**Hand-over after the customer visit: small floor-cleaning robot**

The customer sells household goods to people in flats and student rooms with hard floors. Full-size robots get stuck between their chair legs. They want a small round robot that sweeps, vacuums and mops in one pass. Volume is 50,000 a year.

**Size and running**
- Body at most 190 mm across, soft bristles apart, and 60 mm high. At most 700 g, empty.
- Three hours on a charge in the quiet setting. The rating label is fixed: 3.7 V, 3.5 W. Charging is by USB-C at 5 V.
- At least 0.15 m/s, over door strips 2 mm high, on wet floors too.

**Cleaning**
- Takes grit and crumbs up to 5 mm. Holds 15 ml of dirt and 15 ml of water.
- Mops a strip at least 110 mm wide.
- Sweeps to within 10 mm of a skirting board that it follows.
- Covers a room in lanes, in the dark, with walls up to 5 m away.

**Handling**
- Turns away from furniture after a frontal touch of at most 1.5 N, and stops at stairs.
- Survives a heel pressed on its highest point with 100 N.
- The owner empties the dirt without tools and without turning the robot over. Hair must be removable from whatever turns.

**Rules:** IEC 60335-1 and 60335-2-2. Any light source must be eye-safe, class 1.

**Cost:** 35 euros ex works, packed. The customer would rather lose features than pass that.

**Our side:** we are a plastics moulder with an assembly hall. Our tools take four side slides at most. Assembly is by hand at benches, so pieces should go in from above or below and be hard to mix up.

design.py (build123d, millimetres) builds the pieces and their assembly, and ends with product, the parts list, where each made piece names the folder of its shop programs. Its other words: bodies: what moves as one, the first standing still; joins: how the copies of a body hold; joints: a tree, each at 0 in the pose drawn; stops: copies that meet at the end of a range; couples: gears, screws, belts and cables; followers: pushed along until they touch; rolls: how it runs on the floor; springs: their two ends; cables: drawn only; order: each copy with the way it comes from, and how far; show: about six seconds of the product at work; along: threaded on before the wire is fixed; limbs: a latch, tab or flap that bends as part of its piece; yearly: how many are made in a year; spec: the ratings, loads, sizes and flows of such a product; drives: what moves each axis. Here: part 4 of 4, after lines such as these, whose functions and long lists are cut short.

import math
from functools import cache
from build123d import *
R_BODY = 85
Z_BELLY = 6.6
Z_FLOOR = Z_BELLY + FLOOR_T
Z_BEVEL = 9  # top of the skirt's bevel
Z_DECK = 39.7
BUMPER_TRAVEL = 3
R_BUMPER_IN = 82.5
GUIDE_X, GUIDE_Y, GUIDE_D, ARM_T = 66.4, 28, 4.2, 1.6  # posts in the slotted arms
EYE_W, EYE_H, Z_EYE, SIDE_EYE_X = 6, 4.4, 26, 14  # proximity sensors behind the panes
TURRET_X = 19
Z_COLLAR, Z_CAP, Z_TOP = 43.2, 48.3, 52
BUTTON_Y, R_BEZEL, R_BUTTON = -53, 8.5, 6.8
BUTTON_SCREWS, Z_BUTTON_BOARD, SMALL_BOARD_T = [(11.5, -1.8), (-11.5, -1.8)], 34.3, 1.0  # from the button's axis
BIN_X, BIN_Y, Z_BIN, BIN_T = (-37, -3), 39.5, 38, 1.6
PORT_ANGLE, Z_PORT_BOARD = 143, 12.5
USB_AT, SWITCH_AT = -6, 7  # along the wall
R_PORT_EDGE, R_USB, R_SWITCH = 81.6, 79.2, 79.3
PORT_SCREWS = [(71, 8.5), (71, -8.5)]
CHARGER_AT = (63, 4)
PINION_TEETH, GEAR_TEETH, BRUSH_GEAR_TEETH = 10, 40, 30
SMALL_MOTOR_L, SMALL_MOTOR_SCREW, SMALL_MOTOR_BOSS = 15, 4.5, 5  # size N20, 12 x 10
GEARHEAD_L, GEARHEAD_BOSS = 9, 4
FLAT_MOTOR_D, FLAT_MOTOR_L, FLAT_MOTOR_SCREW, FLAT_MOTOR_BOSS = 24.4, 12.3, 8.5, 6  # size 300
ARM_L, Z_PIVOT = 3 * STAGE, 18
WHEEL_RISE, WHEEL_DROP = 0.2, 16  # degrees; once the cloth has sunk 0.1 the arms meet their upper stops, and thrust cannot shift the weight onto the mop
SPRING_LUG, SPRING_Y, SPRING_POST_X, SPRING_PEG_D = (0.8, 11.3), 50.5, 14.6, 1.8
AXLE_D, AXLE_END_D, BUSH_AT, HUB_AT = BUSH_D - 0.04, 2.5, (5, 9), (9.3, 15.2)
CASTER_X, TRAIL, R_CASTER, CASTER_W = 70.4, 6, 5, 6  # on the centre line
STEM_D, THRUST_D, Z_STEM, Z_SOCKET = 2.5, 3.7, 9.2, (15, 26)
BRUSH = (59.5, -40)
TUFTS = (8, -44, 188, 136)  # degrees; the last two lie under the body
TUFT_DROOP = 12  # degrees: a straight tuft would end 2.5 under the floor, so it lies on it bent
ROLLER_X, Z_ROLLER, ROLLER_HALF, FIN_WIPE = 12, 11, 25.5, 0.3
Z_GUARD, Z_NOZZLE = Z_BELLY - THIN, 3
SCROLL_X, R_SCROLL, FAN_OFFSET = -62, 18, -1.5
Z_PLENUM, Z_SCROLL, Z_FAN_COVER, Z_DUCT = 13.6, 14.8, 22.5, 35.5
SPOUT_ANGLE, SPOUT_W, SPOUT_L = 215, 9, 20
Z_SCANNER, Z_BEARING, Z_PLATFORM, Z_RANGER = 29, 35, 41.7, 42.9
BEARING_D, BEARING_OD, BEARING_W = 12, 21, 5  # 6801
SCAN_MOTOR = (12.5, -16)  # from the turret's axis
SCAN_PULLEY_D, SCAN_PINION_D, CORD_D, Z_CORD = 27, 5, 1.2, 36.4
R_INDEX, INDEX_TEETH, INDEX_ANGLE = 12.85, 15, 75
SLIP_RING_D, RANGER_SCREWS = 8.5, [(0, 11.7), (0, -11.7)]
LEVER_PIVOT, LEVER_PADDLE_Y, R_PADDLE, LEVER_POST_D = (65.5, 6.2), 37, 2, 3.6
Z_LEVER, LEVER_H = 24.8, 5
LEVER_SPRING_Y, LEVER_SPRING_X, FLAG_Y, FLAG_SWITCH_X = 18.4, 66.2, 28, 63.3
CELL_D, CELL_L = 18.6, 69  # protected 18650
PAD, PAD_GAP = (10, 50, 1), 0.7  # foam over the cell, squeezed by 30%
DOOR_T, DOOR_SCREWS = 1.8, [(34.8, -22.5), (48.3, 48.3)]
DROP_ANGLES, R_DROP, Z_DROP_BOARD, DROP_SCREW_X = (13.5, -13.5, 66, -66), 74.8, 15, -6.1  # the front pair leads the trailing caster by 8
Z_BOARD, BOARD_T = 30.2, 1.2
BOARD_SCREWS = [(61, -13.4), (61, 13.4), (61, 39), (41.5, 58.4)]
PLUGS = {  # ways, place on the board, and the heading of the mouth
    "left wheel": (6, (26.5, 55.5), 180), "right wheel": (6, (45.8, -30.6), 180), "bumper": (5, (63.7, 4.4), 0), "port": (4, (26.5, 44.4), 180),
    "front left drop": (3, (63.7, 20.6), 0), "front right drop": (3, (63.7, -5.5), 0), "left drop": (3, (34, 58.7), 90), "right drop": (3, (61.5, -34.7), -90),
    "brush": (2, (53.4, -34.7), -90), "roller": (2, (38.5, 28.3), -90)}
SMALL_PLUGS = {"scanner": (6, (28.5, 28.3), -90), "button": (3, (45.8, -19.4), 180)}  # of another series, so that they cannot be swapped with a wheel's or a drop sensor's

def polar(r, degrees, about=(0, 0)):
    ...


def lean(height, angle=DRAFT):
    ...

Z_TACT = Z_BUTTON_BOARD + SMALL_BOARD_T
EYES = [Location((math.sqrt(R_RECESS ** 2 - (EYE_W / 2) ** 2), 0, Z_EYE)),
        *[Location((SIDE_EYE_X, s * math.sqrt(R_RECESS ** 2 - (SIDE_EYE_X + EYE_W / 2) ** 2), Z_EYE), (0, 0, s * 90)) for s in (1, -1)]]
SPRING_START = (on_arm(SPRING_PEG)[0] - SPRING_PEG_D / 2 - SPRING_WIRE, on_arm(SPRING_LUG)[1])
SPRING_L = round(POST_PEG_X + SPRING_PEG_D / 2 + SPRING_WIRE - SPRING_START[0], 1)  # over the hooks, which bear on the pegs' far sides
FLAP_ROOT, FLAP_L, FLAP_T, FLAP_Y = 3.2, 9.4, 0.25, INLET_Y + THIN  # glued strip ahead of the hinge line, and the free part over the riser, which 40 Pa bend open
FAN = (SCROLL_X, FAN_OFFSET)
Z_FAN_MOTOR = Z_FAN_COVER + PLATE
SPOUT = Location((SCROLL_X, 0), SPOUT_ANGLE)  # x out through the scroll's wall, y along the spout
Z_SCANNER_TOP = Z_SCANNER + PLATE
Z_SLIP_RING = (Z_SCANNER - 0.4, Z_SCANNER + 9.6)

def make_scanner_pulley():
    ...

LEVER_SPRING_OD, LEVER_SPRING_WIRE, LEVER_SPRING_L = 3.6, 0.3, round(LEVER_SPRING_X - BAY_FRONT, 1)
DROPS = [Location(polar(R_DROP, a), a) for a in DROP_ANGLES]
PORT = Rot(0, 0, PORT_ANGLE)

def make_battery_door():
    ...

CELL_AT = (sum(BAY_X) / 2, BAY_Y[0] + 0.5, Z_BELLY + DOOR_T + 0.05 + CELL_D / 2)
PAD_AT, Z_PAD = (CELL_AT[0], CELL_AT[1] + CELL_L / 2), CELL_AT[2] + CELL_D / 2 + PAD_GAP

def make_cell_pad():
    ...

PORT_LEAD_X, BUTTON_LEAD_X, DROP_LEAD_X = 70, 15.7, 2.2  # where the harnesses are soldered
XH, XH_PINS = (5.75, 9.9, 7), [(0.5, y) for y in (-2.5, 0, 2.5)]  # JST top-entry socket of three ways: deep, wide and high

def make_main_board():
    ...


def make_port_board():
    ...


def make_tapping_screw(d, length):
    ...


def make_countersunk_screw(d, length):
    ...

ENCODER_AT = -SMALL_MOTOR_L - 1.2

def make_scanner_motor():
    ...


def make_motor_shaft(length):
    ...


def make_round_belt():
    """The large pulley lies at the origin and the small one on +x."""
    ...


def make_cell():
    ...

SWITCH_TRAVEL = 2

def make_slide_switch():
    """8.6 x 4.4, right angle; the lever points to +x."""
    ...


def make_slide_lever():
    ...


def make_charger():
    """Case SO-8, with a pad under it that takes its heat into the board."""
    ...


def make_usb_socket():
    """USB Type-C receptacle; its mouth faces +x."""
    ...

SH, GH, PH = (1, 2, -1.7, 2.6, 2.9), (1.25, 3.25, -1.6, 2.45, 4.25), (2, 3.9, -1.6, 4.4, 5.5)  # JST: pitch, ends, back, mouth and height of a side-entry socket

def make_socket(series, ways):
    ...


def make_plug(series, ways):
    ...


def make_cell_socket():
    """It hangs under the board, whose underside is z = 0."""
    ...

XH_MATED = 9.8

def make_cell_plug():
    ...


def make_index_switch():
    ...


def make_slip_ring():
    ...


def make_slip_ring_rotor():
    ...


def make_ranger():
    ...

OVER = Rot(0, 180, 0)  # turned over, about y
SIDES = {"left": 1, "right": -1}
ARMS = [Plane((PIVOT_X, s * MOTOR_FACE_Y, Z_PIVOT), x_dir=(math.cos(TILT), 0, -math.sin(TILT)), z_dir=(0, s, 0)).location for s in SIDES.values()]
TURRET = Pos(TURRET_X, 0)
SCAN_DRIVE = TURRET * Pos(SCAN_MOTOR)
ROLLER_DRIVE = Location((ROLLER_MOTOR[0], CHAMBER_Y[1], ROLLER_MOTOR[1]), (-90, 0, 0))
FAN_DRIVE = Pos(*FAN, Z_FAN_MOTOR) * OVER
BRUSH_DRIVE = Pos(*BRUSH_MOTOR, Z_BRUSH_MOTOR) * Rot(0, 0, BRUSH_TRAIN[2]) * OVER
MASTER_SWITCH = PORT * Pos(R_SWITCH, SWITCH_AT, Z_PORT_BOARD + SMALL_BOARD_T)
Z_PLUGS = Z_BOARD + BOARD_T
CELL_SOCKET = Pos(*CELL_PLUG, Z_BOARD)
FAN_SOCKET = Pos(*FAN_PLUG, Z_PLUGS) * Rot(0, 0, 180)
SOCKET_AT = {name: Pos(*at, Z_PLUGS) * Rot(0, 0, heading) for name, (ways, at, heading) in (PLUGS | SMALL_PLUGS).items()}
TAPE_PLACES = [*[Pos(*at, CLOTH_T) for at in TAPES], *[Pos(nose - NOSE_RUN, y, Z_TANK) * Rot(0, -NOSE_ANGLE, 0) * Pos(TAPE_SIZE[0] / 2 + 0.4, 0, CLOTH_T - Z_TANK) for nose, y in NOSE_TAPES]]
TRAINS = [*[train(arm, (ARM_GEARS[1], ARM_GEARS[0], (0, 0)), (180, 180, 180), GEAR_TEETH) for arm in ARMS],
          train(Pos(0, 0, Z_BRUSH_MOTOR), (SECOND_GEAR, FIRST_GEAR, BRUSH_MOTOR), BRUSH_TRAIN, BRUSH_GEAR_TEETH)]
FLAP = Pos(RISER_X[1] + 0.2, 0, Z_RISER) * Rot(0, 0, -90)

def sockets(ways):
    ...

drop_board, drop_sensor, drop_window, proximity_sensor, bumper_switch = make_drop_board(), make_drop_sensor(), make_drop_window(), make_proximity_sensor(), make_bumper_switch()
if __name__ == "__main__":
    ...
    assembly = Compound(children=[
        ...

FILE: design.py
        TURRET * make_slip_ring(),  # Slip ring-1
        TURRET * make_slip_ring_rotor(),  # Slip ring rotor-1
        TURRET * make_ranger(),  # Range module-1
        *[TURRET * Pos(*at, Z_RANGER + SMALL_BOARD_T) * make_tapping_screw(1.7, 4.5) for at in RANGER_SCREWS],  # Module screw
        TURRET * Rot(0, 0, INDEX_ANGLE) * Pos(R_INDEX, 0, Z_SCANNER_TOP) * Rot(0, 0, 90) * make_index_switch(),  # Index switch-1
        SCAN_DRIVE * Pos(0, 0, Z_SCANNER) * make_scanner_motor(),  # Scanner motor-1
        SCAN_DRIVE * Pos(0, 0, Z_SCANNER) * make_motor_shaft(8.5),  # Scanner motor shaft-1
        SCAN_DRIVE * make_scanner_pulley(),  # Scanner pulley-1
        TURRET * Pos(0, 0, Z_CORD) * Rot(0, 0, math.degrees(math.atan2(SCAN_MOTOR[1], SCAN_MOTOR[0]))) * make_round_belt(),  # Scanner belt-1

        Location(CELL_AT, (-90, 0, 0)) * make_cell(),  # Cell-1
        Pos(*PAD_AT, Z_PAD - PAD[2]) * make_cell_pad(),  # Cell pad-1
        Pos(0, 0, 0) * make_battery_door(),  # Battery door-1

        *[Pos(*at, Z_BELLY) * OVER * make_countersunk_screw(2, 6) for at in DOOR_SCREWS],  # Door screw
        Pos(0, 0, Z_BOARD) * make_main_board(),  # Main board-1
        *[Pos(*at, Z_PLUGS) * make_tapping_screw(2, 6) for at in BOARD_SCREWS],  # Board screw
        *[Pos(FLAG_SWITCH_X, s * FLAG_Y, Z_BOARD) * OVER * bumper_switch for s in (1, -1)],  # Bumper switch
        *[at * make_socket(GH, 2) for at in sockets(2)],  # Two-way socket
        *[at * make_socket(GH, 3) for at in sockets(3)],  # Three-way socket
        *[at * make_socket(GH, 4) for at in sockets(4)],  # Four-way socket
        *[at * make_socket(GH, 5) for at in sockets(5)],  # Five-way socket
        *[at * make_socket(GH, 6) for at in sockets(6)],  # Six-way socket
        SOCKET_AT["scanner"] * make_socket(SH, 6),  # Scanner socket-1
        SOCKET_AT["button"] * make_socket(SH, 3),  # Button socket-1
        FAN_SOCKET * make_socket(PH, 2),  # Fan socket-1
        CELL_SOCKET * make_cell_socket(),  # Cell socket-1
        *[at * make_plug(GH, 2) for at in sockets(2)],  # Two-way plug
        *[at * make_plug(GH, 3) for at in sockets(3)],  # Three-way plug
        *[at * make_plug(GH, 4) for at in sockets(4)],  # Four-way plug
        *[at * make_plug(GH, 5) for at in sockets(5)],  # Five-way plug
        *[at * make_plug(GH, 6) for at in sockets(6)],  # Six-way plug
        SOCKET_AT["scanner"] * make_plug(SH, 6),  # Scanner plug-1
        SOCKET_AT["button"] * make_plug(SH, 3),  # Button plug-1
        FAN_SOCKET * make_plug(PH, 2),  # Fan plug-1
        CELL_SOCKET * make_cell_plug(),  # Cell plug-1
        PORT * Pos(0, 0, Z_PORT_BOARD) * make_port_board(),  # Port board-1
        PORT * Pos(R_USB, USB_AT, Z_PORT_BOARD + SMALL_BOARD_T) * make_usb_socket(),  # Charging socket-1
        PORT * Pos(*CHARGER_AT, Z_PORT_BOARD + SMALL_BOARD_T) * make_charger(),  # Charger-1
        MASTER_SWITCH * make_slide_switch(),  # Master switch-1
        MASTER_SWITCH * make_slide_lever(),  # Master switch lever-1
        *[PORT * Pos(*at, Z_PORT_BOARD + SMALL_BOARD_T) * make_tapping_screw(1.7, 5) for at in PORT_SCREWS],  # Port screw
        *[at * Pos(0, 0, Z_DROP_BOARD) * drop_board for at in DROPS],  # Drop board
        *[at * Pos(0, 0, Z_DROP_BOARD) * OVER * drop_sensor for at in DROPS],  # Drop sensor
        *[at * Pos(0, 0, Z_FLOOR) * drop_window for at in DROPS],  # Drop window
        *[at * Pos(DROP_SCREW_X, 0, Z_DROP_BOARD + SMALL_BOARD_T) * make_tapping_screw(1.7, 5) for at in DROPS],  # Drop screw
    ])


# ---------------------------------------------------------------- the product


def copies(name, *numbers):
    """Copies 1 to n of a piece, or those from the first number to the second."""
    first, last = numbers if len(numbers) == 2 else (1, *numbers)
    return [f"{name}-{k}" for k in range(first, last + 1)]


def spot(frame, *point):
    return [round(v, 2) for v in (frame * Pos(*point)).position]


def made(material, finish, **more):
    return {"material": material, "finish": finish, **more}


def unit(name, material, finish, grams, **more):
    return {"bought": name, "material": material, "finish": finish, "grams": grams, **more}


def tapping(size):
    return {"bought": f"TAPPING {size}", "finish": "blackened steel"}


def plastics_screw(head, d, length, pitch, grams):
    return unit(f"{head} tapping screw {d} x {length}", "steel", "zinc steel", grams, threads=[{"male": True, "d": d, "pitch": -pitch, "from": [0, 0, 0], "to": [0, 0, -length]}])


def motor(piece, name, grams, shaft_grams, apart):
    threads = [{"male": False, "d": 1.6, "pitch": 0.35, "from": [0, y, 0], "to": [0, y, -2]} for y in (apart, -apart)]
    return {piece: unit(name, "steel", "zinc steel", grams, threads=threads), f"{piece} shaft": unit(name, "steel", "steel", shaft_grams)}


SATIN, GLOSS, SMOKE, HIDDEN, GEAR = "#1b1b1c plastic", "#0d0d0e gloss plastic", "#070708 gloss plastic", "#2b2c2e plastic", "#ecebe4 plastic"
ACETAL, STAINLESS = "acetal (POM)", "stainless steel 304"
MADE = {
    "Chassis": made("PC-ABS V0", SATIN), "Top shell": made("PC-ABS", SATIN), "Lid": made("PC", GLOSS), "Button": made("ABS", GLOSS),
    "Turret collar": made("ABS", GLOSS), "Turret window": made("PC", SMOKE), "Turret cap": made("ABS", GLOSS),
    "Bumper": made("PC-ABS", SATIN), "Bumper strip": made("PC-ABS", SATIN), "Front pane": made("PC", SMOKE), "Side pane": made("PC", SMOKE),
    "Bumper lever": made(ACETAL, HIDDEN), "Lever spring": made(STAINLESS, "steel"), "Wheel spring": made(STAINLESS, "steel"),  # the levers are black, so that their flags stop infrared
    **{f"{side} gear {half}": made("PA6-GF30", HIDDEN) for side in ("Left", "Right") for half in ("case", "cover")},
    "Left hood": made("ABS", HIDDEN), "Right hood": made("ABS", HIDDEN),
    "Pinion": made(ACETAL, GEAR), "Compound gear": made(ACETAL, GEAR), "Wheel gear": made(ACETAL, GEAR), "Brush gear": made(ACETAL, GEAR),
    "Axle": made("cold-heading steel C10C", "nickel"), "Wheel": made("PA6", HIDDEN), "Tyre": made("TPU", "black rubber"),
    "Caster fork": made(ACETAL, SATIN), "Caster pin": made("cold-heading steel C10C", "nickel"), "Caster stem": made("cold-heading steel C10C", "nickel"), "Caster roller": made("PA6", SATIN),
    "Brush cover": made("PC-ABS V0", HIDDEN), "Brush hub": made(ACETAL, SATIN),
    "Roller housing": made("ABS", HIDDEN), "Motor pulley": made(ACETAL, GEAR), "Spindle": made(ACETAL, GEAR), "Roller shaft": made("cold-heading steel C10C", "nickel"),
    "Roller": made("TPE", "#55585c rubber"), "Roller end cap": made(ACETAL, GEAR), "Roller guard": made("ABS", SATIN), "Rubber blade": made("rubber EPDM", "black rubber"),
    "Inlet gasket": made("foam", "#303030 foam"), "Outlet gasket": made("foam", "#303030 foam"), "Inlet flap": made("rubber EPDM", "black rubber"),
    "Bin": made("PC", "#5b6068 plastic"), "Bin lid": made("PC", "#5b6068 plastic"), "Filter frame": made("ABS", HIDDEN), "Foam filter": made("foam", "#404040 foam"),
    "Fan housing": made("ABS", HIDDEN), "Fan cover": made("ABS", HIDDEN), "Impeller": made("PA6", GEAR),
    "Tank": made("ABS", SATIN), "Tank cover": made("ABS", SATIN), "Tank plug": made("silicone", "black rubber"), "Wick": made("felt", "white felt"), "Mop cloth": made("fabric", "#2e3033 fabric"),
    "Scanner base": made("ABS", HIDDEN), "Scanner rotor": made("ABS", HIDDEN), "Scanner pulley": made(ACETAL, GEAR), "Battery door": made("PC-ABS V0", SATIN), "Cell pad": made("foam", "#303030 foam"),
    "Main board": made("FR4", "green"), "Port board": made("FR4", "green"), "Button board": made("FR4", "green"), "Drop board": made("FR4", "green"), "Drop window": made("PET", "clear")}
WAYS = {2: "Two", 3: "Three", 4: "Four", 5: "Five", 6: "Six"}
TACT, SLIDE, SLIP = "tactile switch 6 x 6 x 4.3, surface mount, 1.6 N", "slide switch SPDT, 8.6 x 4.4, 2 mm travel, lever 3, right angle", "capsule slip ring 8.5 x 10, 3 ways, 1 A"
BUSH, SPINDLE_BEARING = unit("sintered bronze bush 3 x 6 x 4", "sintered bronze", "bronze", 0.56), "sealed ball bearing MR117-2RS, 7 x 11 x 3"
BOUGHT = {
    "Shell screw": tapping("2.6x8"), "Scanner screw": tapping("1.7x5"), "Button screw": tapping("1.7x5"), "Strip screw": tapping("1.7x6"),
    "Hood screw": tapping("2x8"), "Brush cover screw": tapping("2x8"), "Guard screw": {"bought": "ISO7045 M2x5"}, "Guard insert": {"bought": "INSERT M2x4"},
    "Brush screw": plastics_screw("left-hand countersunk", 2, 6, 0.8, 0.15), "Housing screw": plastics_screw("countersunk", 2, 6, 0.8, 0.15), "Door screw": plastics_screw("countersunk", 2, 6, 0.8, 0.15),
    "Fan screw": tapping("2x15"), "Module screw": tapping("1.7x4.5"), "Board screw": tapping("2x6"), "Port screw": tapping("1.7x5"), "Drop screw": tapping("1.7x5"),
    "Guide screw": plastics_screw("washer-head", 1.7, 3.5, 0.6, 0.2), "Lever screw": plastics_screw("washer-head", 1.7, 3.5, 0.6, 0.2),
    "Turret screw": plastics_screw("washer-head", 1.7, 3.5, 0.6, 0.2), "Case screw": plastics_screw("countersunk", 1.7, 6, 0.6, 0.1),
    "Motor screw": {"bought": "ISO7045 M1.6x3"},  # each has a thread-locking patch
    "Gear pin": {"bought": "ISO2338 1.2x10"}, "Lid magnet": {"bought": "MAGNET 4x2"}, "Deck magnet": {"bought": "MAGNET 4x1"},
    "Bearing inner ring": {"bought": "BEARING 6801"}, "Bearing outer ring": {"bought": "BEARING 6801"}, "Axle bush": BUSH, "Roller bush": BUSH,
    "Spindle bearing inner ring": unit(SPINDLE_BEARING, "steel", "steel", 0.3), "Spindle bearing outer ring": unit(SPINDLE_BEARING, "steel", "steel", 0.45),
    **motor("Wheel motor", "DC motor N20 with Hall encoder and knurled shaft, 3.7 V, 7000 rpm, 0.6 mN m, stall 0.7 A", 7, 0.8, SMALL_MOTOR_SCREW),
    **motor("Scanner motor", "DC motor N20 with knurled shaft, 3.7 V, 3000 rpm, 0.4 mN m, stall 0.2 A", 6, 0.15, SMALL_MOTOR_SCREW),
    **motor("Roller motor", "micro metal gear motor N20, 3.7 V, 1000 rpm, 5 mN m, stall 0.9 A", 9.4, 0.6, SMALL_MOTOR_SCREW),
    **motor("Brush motor", "DC motor size 300 with knurled shaft, 24.4 x 12.3, 3.7 V, 7200 rpm, 0.55 mN m, stall 0.6 A", 22, 0.12, FLAT_MOTOR_SCREW),
    **motor("Fan motor", "DC motor size 300 with knurled shaft, 24.4 x 12.3, 3.7 V, 18000 rpm, 1 mN m at 0.9 A, stall 2 A", 22, 0.15, FLAT_MOTOR_SCREW),
    "Roller belt": unit("timing belt GT2, 3 wide, 76 long", "rubber", "black rubber", 0.3), "Scanner belt": unit("round drive belt 1.2 mm, endless, 90 long", "rubber NBR", "black rubber", 0.15),
    "Bristle tuft": unit("nylon bristle tuft with barbed wire anchor, 0.15 filament, 30 long", "PA6", "#111111 plastic", 0.08, flexible=True),
    "Filter paper": unit("pleated filter paper M5, 45 x 22.3 x 4, 50 Pa at 1 l/s", "card", "white", 0.5),
    "Mop fastener": unit("self-adhesive micro hook tape, 7 x 18 x 0.5", "fabric", "black fabric", 0.06),
    "Cell": unit("lithium-ion cell 18650 with protection circuit, thermistor and lead, 3.7 V 3000 mAh, 18.6 x 69", "steel", "#2b6cb0 plastic", 49),
    "Start switch": unit(TACT, "PA6", "black plastic", 0.25), "Start switch plunger": unit(TACT, ACETAL, "grey plastic", 0.03),
    "Master switch": unit(SLIDE, "steel", "zinc steel", 0.37), "Master switch lever": unit(SLIDE, ACETAL, "black plastic", 0.04),
    "Charging socket": unit("USB-C socket, 6 pins, 5 V 3 A", STAINLESS, "steel", 0.6),
    "Charger": unit("linear lithium-ion charger, SO-8 with heat pad, 5 V in, 4.2 V 0.6 A out", "PBT-GF30", "black plastic", 0.08),
    "Bumper switch": unit("slotted optical switch, 3 mm gap, surface mount, 3.3 V", "PC", "black plastic", 0.2),
    "Index switch": unit("slotted optical switch with leads, 2 mm gap, 3.3 V", "PC", "black plastic", 0.1),
    "Drop sensor": unit("reflective infrared sensor 6.4 x 4.9, surface mount, 3.3 V", "PC", "black plastic", 0.2),
    "Proximity sensor": unit("infrared proximity sensor with flat lead, 3.3 V, 60 mm", "PC", "black plastic", 0.25),
    "Slip ring": unit(SLIP, "PBT-GF30", "black plastic", 1.8), "Slip ring rotor": unit(SLIP, "PBT-GF30", "black plastic", 0.3),
    "Range module": unit("laser range module, class 1, 3.3 V 0.2 W, 6 m", "PC", "black plastic", 5),
    **{f"{word}-way socket": unit(f"JST GH socket SM0{ways}B-GHS-TB, 1 A", "PA6", "#e8e2cf plastic", round(0.06 * ways + 0.05, 2)) for ways, word in WAYS.items()},
    **{f"{word}-way plug": unit(f"JST GH plug GHR-0{ways}V-S, 1 A", "PBT-GF30", "white plastic", round(0.04 * ways, 2)) for ways, word in WAYS.items()},
    **{f"{name.title()} socket": unit(f"JST SH socket SM0{ways}B-SRSS-TB, 1 A", "PA6", "#e8e2cf plastic", round(0.03 * ways, 2)) for name, (ways, at, heading) in SMALL_PLUGS.items()},
    **{f"{name.title()} plug": unit(f"JST SH plug SHR-0{ways}V-S, 1 A", "PBT-GF30", "white plastic", round(0.02 * ways, 2)) for name, (ways, at, heading) in SMALL_PLUGS.items()},
    "Fan socket": unit("JST PH socket S2B-PH-SM4-TB, 2 A", "PA6", "#e8e2cf plastic", 0.4), "Fan plug": unit("JST PH plug PHR-2, 2 A", "PA6", "white plastic", 0.15),
    "Cell socket": unit("JST XH socket B3B-XH-A, 3 A", "PA6", "#e8e2cf plastic", 0.35), "Cell plug": unit("JST XH plug XHP-3, 3 A", "PA6", "white plastic", 0.3)}
SOCKETS = [f"{word}-way socket-{k + 1}" for ways, word in WAYS.items() for k in range(len(sockets(ways)))] + [f"{name.title()} socket-1" for name in SMALL_PLUGS]
X, Y, Z, BACK, RIGHT, DOWN = [1, 0, 0], [0, 1, 0], [0, 0, 1], [-1, 0, 0], [0, -1, 0], [0, 0, -1]
WHEEL_RATIO, BRUSH_RATIO = GEAR_TEETH / PINION_TEETH, BRUSH_GEAR_TEETH / PINION_TEETH
LEVER_SWING, FLAP_SWING = 7, 55
bodies, joins, joints, stops, couples, springs, drives, order = {"chassis": ["Chassis-1"]}, [], [], [], [], [], [], [{"put": ["Chassis-1"]}]


def hinge(name, on, members, at, axis, **more):
    bodies[name] = members
    joints.append({"name": name, "type": "hinge", "on": on, "moves": name, "at": list(at), "axis": axis, **more})


def slide(name, members, at, axis, travel, **more):
    bodies[name] = members
    joints.append({"name": name, "type": "slide", "on": "chassis", "moves": name, "at": list(at), "axis": axis, "range": [0, travel], **more})


def put(names, way=None, travel=12, **more):
    return {"put": [names] if isinstance(names, str) else names, **({"from": list(way), "travel": travel} if way else {}), **more}


def group(name, *steps):
    return {"group": name, "steps": list(steps)}


def gear_train(name, on, n, output, ratio, rotor, places, axis):
    """Hinges and couples of the two compound gears and the motor of the nth train."""
    stages = [(f"{name} second gear", [f"Compound gear-{2 * n}"], ratio), (f"{name} first gear", [f"Compound gear-{2 * n - 1}"], WHEEL_RATIO), (f"{name} motor", [f"Pinion-{n}", rotor], WHEEL_RATIO)]
    driver = name
    for (stage, members, step), at in zip(stages, places):
        hinge(stage, on, members, spot(at, 0, 0, 1.5), axis)
        couples.append({"follows": stage, "drive": driver, "ratio": -step, "between": [members[0], output]})
        driver, output = stage, members[0]
    joins.append([f"Pinion-{n}", rotor, "press"])


# caster, drop sensors and port
hinge("caster", "chassis", ["Caster fork-1", "Caster pin-1", "Caster stem-1"], (CASTER_X, 0, sum(Z_SOCKET) / 2), Z)
hinge("caster roller", "caster", ["Caster roller-1"], (CASTER_X + TRAIL, 0, R_CASTER), Y)
slide("master switch", ["Master switch lever-1"], spot(MASTER_SWITCH, 2, 0, 2.2), spot(PORT, 0, 1, 0), SWITCH_TRAVEL, holds_by=["Master switch lever-1", "Master switch-1"])
joins += [[piece, "Chassis-1", "press"] for piece in copies("Guard insert", 2)]  # they are pressed in hot, and the plastic fills their knurls
joins += [["Caster pin-1", "Caster fork-1", "press"], ["Caster stem-1", "Caster fork-1", "press"], ["Charging socket-1", "Port board-1", "solder"], ["Charger-1", "Port board-1", "solder"], ["Master switch-1", "Port board-1", "solder"]]
order += [put(copies("Guard insert", 2), DOWN), group("caster", put("Caster fork-1"), put("Caster roller-1", DOWN), put("Caster pin-1", Y)), put("@caster", DOWN, 20), put("Caster stem-1", Z, 30), put(copies("Drop window", 4), Z, 30)]
for n in range(1, len(DROPS) + 1):
    joins += [[f"Drop sensor-{n}", f"Drop board-{n}", "solder"], [f"Drop window-{n}", "Chassis-1", "glue"]]
    order += [group(f"drop {n}", put(f"Drop board-{n}"), put(f"Drop sensor-{n}", DOWN)), put(f"@drop {n}", Z, 30)]
order += [put(copies("Drop screw", 4), Z, 30), group("port", put("Port board-1"), put("Charging socket-1", Z), put("Charger-1", Z), put(["Master switch-1", "Master switch lever-1"], Z)), put("@port", Z, 30), put(copies("Port screw", 2), Z, 30)]

# wheel arms
for n, (side, s) in enumerate(SIDES.items(), 1):
    arm, out, inward = ARMS[n - 1], [0, s, 0], [0, -s, 0]
    case, cover, hood = (f"{side.title()} {piece}-1" for piece in ("gear case", "gear cover", "hood"))
    pins, motor_screws, case_screws = (copies(piece, 2 * n - 1, 2 * n) for piece in ("Gear pin", "Motor screw", "Case screw"))
    hinge(f"{side} arm", "chassis", [case, cover, f"Wheel motor-{n}", f"Axle bush-{n}", *pins, *motor_screws, *case_screws], spot(arm, 0, 0, -5), Y, range=[-WHEEL_RISE, WHEEL_DROP], lifted=True)
    hinge(f"{side} wheel", f"{side} arm", [f"Axle-{n}", f"Wheel-{n}", f"Tyre-{n}", f"Wheel gear-{n}"], spot(arm, ARM_L, 0, BUSH_AT[0] + 2), Y)
    gear_train(f"{side} wheel", f"{side} arm", n, f"Wheel gear-{n}", WHEEL_RATIO, f"Wheel motor shaft-{n}", TRAINS[n - 1], Y)
    stops += [{"joint": f"{side} arm", "at": -WHEEL_RISE, "between": [cover, hood]}, {"joint": f"{side} arm", "at": WHEEL_DROP, "between": [cover, "Chassis-1"]}]
    springs.append({"copy": f"Wheel spring-{n}", "from": [f"{side} arm", [SPRING_START[0], s * SPRING_Y, SPRING_START[1]]], "to": ["chassis", [SPRING_START[0] + SPRING_L, s * SPRING_Y, SPRING_START[1]]]})
    joins += [[f"Axle bush-{n}", case, "press"], [f"Tyre-{n}", f"Wheel-{n}", "overmould"], [f"Axle-{n}", f"Wheel-{n}", "press"], [f"Wheel gear-{n}", f"Axle-{n}", "press"]]
    drives.append({"joint": f"{side} wheel", "by": [f"Wheel motor-{n}", f"Wheel motor shaft-{n}"], "rated": 0.03, "peak": 0.1, "speed": 660})
    order += [group(f"{side} wheel", put(f"Wheel-{n}"), put(f"Tyre-{n}", out), put(f"Axle-{n}", out, 32)),  # wheel and tyre leave the mould as one, as do roller and shaft
              group(f"{side} arm", put(case), put(f"Axle bush-{n}", out), put([f"Wheel motor-{n}", f"Wheel motor shaft-{n}"], out, 20), put(motor_screws, inward, 16), put(f"Pinion-{n}", inward),
                    put(pins, inward), put(f"Compound gear-{2 * n - 1}", inward), put(f"Compound gear-{2 * n}", inward), put(f"@{side} wheel", out, 35), put(f"Wheel gear-{n}", inward),
                    put(cover, inward), put(case_screws, inward)),
              put(f"@{side} arm", Z, 36), put(f"Wheel spring-{n}", Z), put(hood, Z, 20), put(copies("Hood screw", 2 * n - 1, 2 * n), Z, 25)]

# side brush
TUFT_COPIES = copies("Bristle tuft", len(TUFTS))
hinge("side brush", "chassis", ["Brush gear-1", "Brush hub-1", "Brush screw-1", *TUFT_COPIES], (*BRUSH, Z_FLOOR), Z)
gear_train("side brush", "chassis", 3, "Brush gear-1", BRUSH_RATIO, "Brush motor shaft-1", TRAINS[2], Z)
joins += [[tuft_copy, "Brush hub-1", "press"] for tuft_copy in TUFT_COPIES]  # each is driven in with its anchor, which bites into the hole's wall
drives.append({"joint": "side brush", "by": ["Brush motor-1", "Brush motor shaft-1"], "rated": 0.02, "peak": 0.07, "speed": 900})
order += [put("Brush gear-1", Z, 30), put(copies("Gear pin", 5, 6), Z, 25), put("Compound gear-6", Z, 25), put("Compound gear-5", Z, 25),
          group("brush drive", put("Brush cover-1"), put(["Brush motor-1", "Brush motor shaft-1"], Z), put(copies("Motor screw", 5, 6), DOWN), put("Pinion-3", DOWN)),
          put("@brush drive", Z, 20), put(copies("Brush cover screw", 2), Z, 25)]

# roller drive and fan
hinge("roller", "chassis", ["Spindle-1", "Spindle bearing inner ring-1", "Roller shaft-1", "Roller-1"], (ROLLER_X, 0, Z_ROLLER), Y)
hinge("roller motor", "chassis", ["Roller motor shaft-1", "Motor pulley-1"], spot(ROLLER_DRIVE, 0, 0, 0), Y)
hinge("fan", "chassis", ["Fan motor shaft-1", "Impeller-1"], (*FAN, Z_FAN_MOTOR), Z)
couples.append({"follows": "roller motor", "drive": "roller", "between": ["Motor pulley-1", "Spindle-1"], "belt": "Roller belt-1"})
joins += [["Motor pulley-1", "Roller motor shaft-1", "press"], ["Roller-1", "Roller shaft-1", "overmould"], ["Impeller-1", "Fan motor shaft-1", "press"],
          ["Spindle bearing outer ring-1", "Roller housing-1", "press"], ["Spindle-1", "Spindle bearing inner ring-1", "press"], ["Roller bush-1", "Roller end cap-1", "press"],
          ["Inlet gasket-1", "Roller housing-1", "glue"], ["Outlet gasket-1", "Fan housing-1", "glue"], ["Rubber blade-1", "Roller guard-1", "glue"]]
drives += [{"joint": "roller", "by": ["Roller motor-1", "Roller motor shaft-1"], "rated": 0.005, "peak": 0.018, "speed": 6000},
           {"joint": "fan", "by": ["Fan motor-1", "Fan motor shaft-1"], "rated": 0.001, "peak": 0.002, "speed": 108000}]
order += [group("pulleys", put("Spindle-1"), put("Roller belt-1", Y), put("Motor pulley-1", Y)),
          group("roller drive", put("Roller housing-1"), put(["Roller motor-1", "Roller motor shaft-1"], RIGHT, 40), put(copies("Motor screw", 7, 8), Y),
                put(["Spindle bearing inner ring-1", "Spindle bearing outer ring-1"], Y), put("@pulleys", Y), put("Inlet gasket-1", BACK)),
          put("@roller drive", Z, 35), put(copies("Housing screw", 2), DOWN),
          group("fan housing", put("Fan housing-1"), put("Outlet gasket-1", X)), put("@fan housing", Z, 30),
          group("fan", put("Fan cover-1"), put(["Fan motor-1", "Fan motor shaft-1"], Z), put(copies("Motor screw", 9, 10), DOWN), put("Impeller-1", DOWN)), put("@fan", Z, 25), put(copies("Fan screw", 2), Z, 30)]

# bumper
PANES, EYE_COPIES = ["Front pane-1", *copies("Side pane", 2)], copies("Proximity sensor", 3)
slide("bumper", ["Bumper-1", "Bumper strip-1", *PANES, *EYE_COPIES, *copies("Strip screw", 6)], (GUIDE_X, 0, Z_BEVEL + ARM_T / 2), BACK, BUMPER_TRAVEL)  # its ends also rock 1 to each side
stops += [{"joint": "bumper", "at": end, "between": ["Bumper strip-1", "Chassis-1"]} for end in (0, BUMPER_TRAVEL)]
joins += [[piece, "Bumper-1", "glue"] for piece in PANES + EYE_COPIES]
for n, (side, s) in enumerate(SIDES.items(), 1):
    hinge(f"{side} lever", "chassis", [f"Bumper lever-{n}"], (LEVER_PIVOT[0], s * LEVER_PIVOT[1], Z_LEVER), [0, 0, s], range=[0, LEVER_SWING])
    springs.append({"copy": f"Lever spring-{n}", "from": [f"{side} lever", [LEVER_SPRING_X, s * LEVER_SPRING_Y, Z_LEVER]], "to": ["chassis", [LEVER_SPRING_X - LEVER_SPRING_L, s * LEVER_SPRING_Y, Z_LEVER]]})
order += [group("bumper", put("Bumper-1"), put("Proximity sensor-1", X), put("Proximity sensor-2", Y), put("Proximity sensor-3", RIGHT), put("Front pane-1", X),
                put("Side pane-1", [1, 1, 0]), put("Side pane-2", [1, -1, 0]), put("Bumper strip-1", DOWN), put(copies("Strip screw", 6), DOWN)),
          put("@bumper", path=[[0, 0, 2.2], [30, 0, 0]]), put(copies("Guide screw", 2), Z, 35),
          put(copies("Bumper lever", 2), path=[[0, 0, 9], [-5, 0, 0], [0, 0, 15]]), put(copies("Lever screw", 2), Z, 20), put(copies("Lever spring", 2), Z, 20)]

# scanner and button, which stand on the chassis, so that no lead runs to the top shell
hinge("scanner", "chassis", ["Scanner rotor-1", "Bearing outer ring-1", "Slip ring rotor-1", "Range module-1", *copies("Module screw", 2)], (TURRET_X, 0, Z_BEARING + BEARING_W / 2), Z)
hinge("scanner motor", "chassis", ["Scanner motor shaft-1", "Scanner pulley-1"], spot(SCAN_DRIVE, 0, 0, Z_SCANNER), Z)
slide("button", ["Button-1", "Start switch plunger-1"], (0, BUTTON_Y, Z_DECK), DOWN, 0.25)
couples.append({"follows": "scanner motor", "drive": "scanner", "between": ["Scanner pulley-1", "Scanner rotor-1"], "belt": "Scanner belt-1"})
drives.append({"joint": "scanner", "by": ["Scanner motor-1", "Scanner motor shaft-1"], "rated": 0.0015, "peak": 0.004, "speed": 1980})
joins += [["Bearing inner ring-1", "Scanner base-1", "glue"], ["Bearing outer ring-1", "Scanner rotor-1", "glue"], ["Slip ring-1", "Scanner base-1", "glue"], ["Slip ring rotor-1", "Scanner rotor-1", "glue"],
          ["Scanner pulley-1", "Scanner motor shaft-1", "press"], ["Index switch-1", "Scanner base-1", "glue"], ["Start switch-1", "Button board-1", "solder"]]
order += [group("scanner", put("Scanner base-1"), put(["Scanner motor-1", "Scanner motor shaft-1"], DOWN), put(copies("Motor screw", 11, 12), Z), put("Scanner pulley-1", Z), put("Index switch-1", Z),
                put(["Bearing inner ring-1", "Bearing outer ring-1"], Z), put("Scanner rotor-1", Z), put(["Slip ring-1", "Slip ring rotor-1"], DOWN, 15), put("Scanner belt-1", in_place="wound"),  # stretched on
                put("Range module-1", Z), put(copies("Module screw", 2), Z)),
          put("@scanner", Z, 30), put(copies("Scanner screw", 2), Z, 25),
          group("button board", put("Button board-1"), put(["Start switch-1", "Start switch plunger-1"], Z)), put("@button board", Z, 20), put(copies("Button screw", 2), Z, 20)]

# main board
joins += [[piece, "Main board-1", "solder"] for piece in SOCKETS + ["Fan socket-1", "Cell socket-1"] + copies("Bumper switch", 2)]
joins += [[socket.replace("socket", "plug"), socket, "press"] for socket in SOCKETS + ["Fan socket-1", "Cell socket-1"]]  # each plug latches in its socket
HEADINGS = [heading for ways in WAYS for count, at, heading in PLUGS.values() if count == ways] + [heading for ways, at, heading in SMALL_PLUGS.values()]
order += [group("main board", put("Main board-1"), put(SOCKETS + ["Fan socket-1"], Z), put(copies("Bumper switch", 2) + ["Cell socket-1"], DOWN)), put("@main board", Z, 30), put(copies("Board screw", 4), Z, 25),
          *[put(socket.replace("socket", "plug"), path=[spot(Rot(0, 0, heading), 3.6, 0, 0), [0, 0, 20]]) for socket, heading in zip(SOCKETS, HEADINGS)], put("Fan plug-1", path=[[-5.4, 0, 0], [0, 0, 20]])]

# top shell with the turret
joins += [["Turret window-1", "Turret collar-1", "glue"], ["Turret cap-1", "Turret window-1", "glue"],
          *[[piece, "Top shell-1", "glue"] for piece in copies("Deck magnet", 4)], *[[piece, "Lid-1", "glue"] for piece in copies("Lid magnet", 4)]]
order += [group("turret", put("Turret collar-1"), put("Turret window-1", Z), put("Turret cap-1", Z)),
          group("top", put("Top shell-1"), put(copies("Deck magnet", 4), Z), put("@turret", Z), put(copies("Turret screw", 3), DOWN, 35)),
          put("Button-1", Z, 20), put("@top", path=[[0, 0, 45]]), put(copies("Shell screw", 6), DOWN, 30)]

# from below: cell, roller, side brush and mop; from above: bin and lid
TAPE_COPIES = copies("Mop fastener", len(TAPE_PLACES))
slide("lid", ["Lid-1", *copies("Lid magnet", 4)], (0, 0, Z_DECK), Z, 60, loose=True)  # its magnets hold it with about 2 N
slide("bin", ["Bin-1", "Bin lid-1", "Inlet flap-1", "Filter frame-1", "Filter paper-1", "Foam filter-1"], (sum(BIN_X) / 2, 0, Z_FLOOR), Z, 36, comes_out=True, after={"lid": 60}, holds_by=["Outlet gasket-1", "Bin-1"])
joins += [["Bin lid-1", "Bin-1", "snap"], ["Inlet flap-1", "Bin-1", "glue"], ["Filter paper-1", "Filter frame-1", "glue"], ["Foam filter-1", "Filter frame-1", "glue"],
          ["Tank cover-1", "Tank-1", "weld"], ["Tank-1", "Chassis-1", "snap"], ["Tank plug-1", "Tank cover-1", "press"], *[[piece, "Tank-1", "press"] for piece in copies("Wick", 2)],
          ["Cell pad-1", "Chassis-1", "glue"], *[[piece, "Tank-1", "glue"] for piece in TAPE_COPIES]]
joins += [[piece, "Mop cloth-1", "sew"] for piece in TAPE_COPIES]
order += [put("Cell pad-1", DOWN, 30), put("Cell-1", DOWN, 30), put("Cell plug-1", DOWN, 30), put("Battery door-1", DOWN), put(copies("Door screw", 2), DOWN),
          group("end cap", put("Roller end cap-1"), put("Roller bush-1", Y)), group("roller", put("Roller shaft-1"), put("Roller-1", RIGHT, 60), put("@end cap", RIGHT)), put("@roller", path=[[0, -3.5, 0], [0, 0, -25]]),
          group("guard", put("Roller guard-1"), put("Rubber blade-1", Z)), put("@guard", DOWN), put(copies("Guard screw", 2), DOWN),
          group("side brush", put("Brush hub-1"), *[put(piece, spot(Rot(0, 0, a) * Rot(0, TUFT_DROOP, 0), 10, 0, 0)) for piece, a in zip(TUFT_COPIES, TUFTS)]), put("@side brush", DOWN), put("Brush screw-1", DOWN),
          group("mop", put("Tank-1"), put(copies("Wick", 2), DOWN), put("Tank cover-1", Z), put("Tank plug-1", Z), put(TAPE_COPIES, DOWN), put("Mop cloth-1", DOWN)), put("@mop", DOWN),
          group("filter", put("Filter frame-1"), put("Filter paper-1", X), put("Foam filter-1", X)),
          group("bin", put("Bin-1"), put("Inlet flap-1", Z, 20), put("@filter", [-lean(1), 0, 1], 32), put("Bin lid-1", Z)), put("@bin", Z, 46),
          group("lid", put("Lid-1"), put(copies("Lid magnet", 4), DOWN)), put("@lid", Z, 20)]


def lead(d, start, heading, way, end, arrival, ends=("chassis", "chassis")):
    """A cable that leaves start along heading, runs through the points of way, and reaches end along arrival."""
    points = [start, *way, end]
    directions = [heading, *[[b - a for a, b in zip(before, after)] for before, after in zip(points, points[2:])], arrival]
    carriers = [ends[0]] * (len(points) - 1) + [ends[1]]
    return {"d": d, "finish": "#202020 plastic", "through": [[on, list(at), [round(v / math.hypot(*to), 3) for v in to]] for on, at, to in zip(carriers, points, directions)]}


def row(frame, count, pitch, *middle, along=Y):
    """Contacts, pads or tags in a line."""
    return [spot(frame * Pos(*middle), *[(k - (count - 1) / 2) * pitch * v for v in along]) for k in range(count)]


def ribbon(d, starts, heading, way, ends, arrival, body="chassis"):
    """Wires that run side by side through the points of way, each from its contact to its terminal."""
    side, sides, points = Vector(heading).cross(Vector(Z)), [], [Vector(*at) for at in (starts[len(starts) // 2], *way, ends[len(ends) // 2])]
    starts = sorted(starts, key=lambda at: side.dot(Vector(at)))
    for before, after in zip(points, points[2:]):
        side = (side - side.project_to_line(after - before)).normalized()
        sides.append(side)
    ends = sorted(ends, key=lambda at: side.dot(Vector(at)))
    return [lead(d, start, heading, [spot(Pos(at), *(across_way * d * (k - (len(ends) - 1) / 2))) for at, across_way in zip(way, sides)], end, arrival, ("chassis", body))
            for k, (start, end) in enumerate(zip(starts, ends))]


def harness(name, d, way, ends, arrival, body="chassis", aside=0):
    """The wires from this plug of the main board."""
    ways, at, heading = (PLUGS | SMALL_PLUGS)[name]
    pitch, sides, back, mouth, high = SH if name in SMALL_PLUGS else GH
    return ribbon(d, row(SOCKET_AT[name], len(ends), pitch, mouth + 1.85, aside, high / 2), spot(Rot(0, 0, heading), 1, 0, 0), way, ends, arrival, body)


def eye_lead(s):
    """The flat lead from the front sensor along the bumper's inside to a side sensor."""
    way = [(*polar(R_BUMPER_IN - 0.6, s * a), Z_EYE + 6) for a in range(14, 75, 10)]
    return lead(0.4, spot(EYES[0], -3, s * EYE_W / 2, 0), [0, s, 0], way, spot(EYES[1 if s > 0 else 2], -3, -s * EYE_W / 2, 0), BACK, ("bumper", "bumper"))


Z_LOOM = 35.4  # harnesses run at this height over the wheel hoods
ENCODER_LEADS = [row(arm, 6, 1.25, 0, -6.5 * s, 0.5 - ENCODER_AT, along=X) for arm, s in zip(ARMS, (1, -1))]
DROP_LEADS = [row(at, 3, 1.5, DROP_LEAD_X, 0, Z_DROP_BOARD + SMALL_BOARD_T) for at in DROPS]
# Rails: the protected cell (3.7 V, 5 A) feeds VBAT through its 3 A plug and a 3 A slow fuse; the master switch gates two transistors from VBAT to VM (3.7 V: 0.9 A running, since the controller slows the fan to suit,
#   and under 3 A while one drive starts or a brush jams); USB-C (5 V, 1 A) feeds the charger on the port board (0.6 A), and locks the drives out.
#   Two regulators make 3.3 V, 0.6 A from VM: +3V3 for the controller and the button, and +3V3S for every sensor. After a run, or at 3.3 V on the cell,
#   the controller switches +3V3S off and sleeps until the button wakes it; the robot then takes about 0.15 mA.
# Wheel motors (0.7 A stalled) and their Hall encoders: a DRV8838 bridge (1.8 A) and a timer in encoder mode each; harnesses "left wheel" and "right wheel".
# Fan (under 0.9 A running, 2 A stalled, on a 2 A plug), side brush (0.6 A stalled), roller (0.9 A stalled) and scanner motor (0.2 A): a 5 A low-side transistor and a flyback diode each;
#   harnesses of those names. Fan, brush and roller each have a shunt on an analogue input. A jam shows there, on the encoders or on the index switch, and stops all drives in 0.3 s.
# Range module: a serial receiver, through the slip ring; index switch: a timer's capture input; both in the harness "scanner".
# Drop sensors: four analogue inputs, a harness each. Proximity sensors: three analogue inputs, harness "bumper". Bumper switches: two inputs, on the board.
# Start and stop button: a wake-up input, harness "button". The master switch, in the harness "port", cuts every drive.
cables = [
    *ribbon(0.9, row(Pos(CELL_AT[0] - 6, CELL_AT[1] + CELL_L, CELL_AT[2]), 3, 1, 0, 0, 0, along=X), Y, [(41.6, 47.5, 16.5), (38.5, 51.5, 13), (32, 52, 10.6), (26.5, 50, 11), (27.5, 48.5, 14.5), (32, 48.5, 16.5)], row(CELL_SOCKET, 3, 2.5, XH_PINS[0][0], 0, -XH_MATED), Z),
    *harness("left wheel", 0.6, [(10, 55.5, Z_LOOM), (-14, 55.5, Z_LOOM), (-24, 59, Z_LOOM), (-29, 68, 33)], ENCODER_LEADS[0], DOWN, "left arm"),
    *harness("right wheel", 0.6, [(32, -31.5, 34), (21, -39.5, Z_LOOM), (8, -44.4, Z_LOOM), (-15, -44.7, Z_LOOM), (-26, -53, Z_LOOM), (-29, -66, 34)], ENCODER_LEADS[1], DOWN, "right arm"),
    *ribbon(0.8, row(FAN_SOCKET, 2, 2, 6.25, 0, 2.7), BACK, [(6, 36.5, 34), (2, 41.5, 33.8), (-4, 43.6, 33.5), (-36, 43.6, 33.5), (-43, 41, 34.2), (-49, 32, 36), (-58, 18, 36.4), (-63, 5, 37.3)], row(FAN_DRIVE, 2, 6, 8.1, 0, -FLAT_MOTOR_L - 0.8), BACK),
    *harness("brush", 0.6, [(50, -43.5, 34.9)], row(BRUSH_DRIVE, 2, 6, 9, 0, -FLAT_MOTOR_L - 0.8), [-1, 0.3, 0]),
    *harness("roller", 0.6, [(38, 19.5, 32), (36, 13, 28.4), (34, 4, 27.9), (31.8, -2.4, 27.2), (31.4, -5, 24.2), (31.4, -3, 21.5)], row(ROLLER_DRIVE, 2, 8, 0, 0, -GEARHEAD_L - SMALL_MOTOR_L - 1.6), Y),
    *harness("scanner", 0.9, [(28, 20.6, 30.8), (25.3, 17, 27.2), (24.6, 10, 24.6), (21.6, 2.8, 24.2)], [(TURRET_X, 0, Z_SLIP_RING[0])], Z),  # three cores in a sleeve
    *harness("scanner", 0.8, [(29.8, 21, 30.4), (26.6, 20, 28.3), (23.6, 18.2, 25.4), (22.5, 15, 24.6)], [(*polar(R_INDEX, INDEX_ANGLE, (TURRET_X, 0)), Z_SCANNER_TOP)], Z, aside=1.5),  # three cores in a sleeve
    *harness("scanner", 0.5, [(26.6, 20, 32.4), (27.8, 15.8, 28.6), (28, 9, 27.6), (28, 0, 26.2), (28.5, -5, 20), (30.5, -5.7, 14), (31.5, -8.6, 11.2)], row(SCAN_DRIVE, 2, 8, 0, 0, Z_SCANNER - SMALL_MOTOR_L - 1.6), [0, -1, 0.6], aside=-2),
    lead(0.9, (TURRET_X, 0, Z_PLATFORM), Z, [], (TURRET_X, 0, Z_RANGER), Z, ("scanner", "scanner")),
    *harness("bumper", 0.5, [(71.2, 4.3, 32.3), (72, 3, 29.4), (74, 0.8, 26.8)], [spot(EYES[0], -5, 0, 0)], X, "bumper"), eye_lead(1), eye_lead(-1),  # flat cables
    *harness("port", 0.8, [(10, 44.4, Z_LOOM), (-34, 44.6, Z_LOOM), (-46, 45, 31), (-53, 42.5, 23)], row(PORT, 4, 1.5, PORT_LEAD_X, 0, Z_PORT_BOARD + SMALL_BOARD_T), DOWN),
    *harness("button", 0.6, [(38.3, -21, 33.4), (34.5, -26.5, 35), (25, -33.5, 36.2), (19.5, -40, 36.6), (16.5, -46, 36.3)], row(Pos(BUTTON_LEAD_X, BUTTON_Y, Z_TACT + 0.3), 3, 1.2, 0, 0, 0, along=X), RIGHT),
    *harness("front left drop", 0.6, [(73, 20.2, 30.5), (74.8, 18.4, 22)], DROP_LEADS[0], DOWN),
    *harness("front right drop", 0.6, [(73, -8.5, 31), (74.8, -16, 23)], DROP_LEADS[1], DOWN),
    *harness("left drop", 0.6, [(33, 69.5, 28)], DROP_LEADS[2], DOWN),
    *harness("right drop", 0.6, [(58, -44.5, 33), (51.5, -48.5, 32.5), (48.6, -53.5, 31.5), (44, -62, 29), (34, -69, 23)], DROP_LEADS[3], DOWN)]

product = {
    "name": "Robot vacuum and mop",
    "yearly": 50000,
    "pieces": {**{name: {"folder": name.lower().replace(" ", "_"), **entry} for name, entry in MADE.items()}, **BOUGHT},
    "bodies": bodies, "joins": joins, "joints": joints, "stops": stops, "couples": couples, "springs": springs, "drives": drives,
    "followers": [{"joint": f"{side} lever", "between": [f"Bumper lever-{n}", "Bumper-1"], "toward": -1} for n, side in enumerate(SIDES, 1)],
    "limbs": [{"name": "flap", "of": "Inlet flap-1", "box": [[-FLAP_Y - 1, -FLAP_L - 1, -1], [FLAP_Y + 1, 0, 2]], "at": spot(FLAP, 0, 0, FLAP_T), "axis": Y, "range": [0, FLAP_SWING]}],
    "rolls": {"along": X, "wheels": [["left wheel", "Tyre-1"], ["right wheel", "Tyre-2"], ["caster roller", "Caster roller-1"]]},
    "cables": cables,
    "order": order,
    "show": [{"move": {"button": 0.25}, "seconds": 0.3},
             {"move": {"button": 0, "caster": 180}, "seconds": 0.3},
             {"move": {"roll": 160, "side brush": 1440, "roller": 2880, "fan": 7200, "scanner": 1800}, "seconds": 3, "steady": True},
             {"move": {"bumper": BUMPER_TRAVEL, "roll": 163, "side brush": 1620, "roller": 3240, "fan": 8100, "scanner": 2020}, "seconds": 0.4},
             {"move": {"bumper": 0, "caster": 360, "roll": 60, "side brush": 2520, "roller": 5040, "fan": 12600, "scanner": 3240}, "seconds": 2.3}],
    "spec": {"size": [2 * R_BODY, 2 * R_BODY, Z_TOP], "grams": 580,
             "volts": 3.7, "watts": 3.5, "run_hours": 3,
             "flows": [{"of": "air", "in": [ROLLER_X - 6, 0, Z_GUARD], "out": spot(SPOUT, R_SCROLL - SPOUT_W / 2, SPOUT_L - 2, Z_SCROLL + 4), "open": {"flap": FLAP_SWING}, "shut": {"flap": 0}, "bore": 4}]},
}
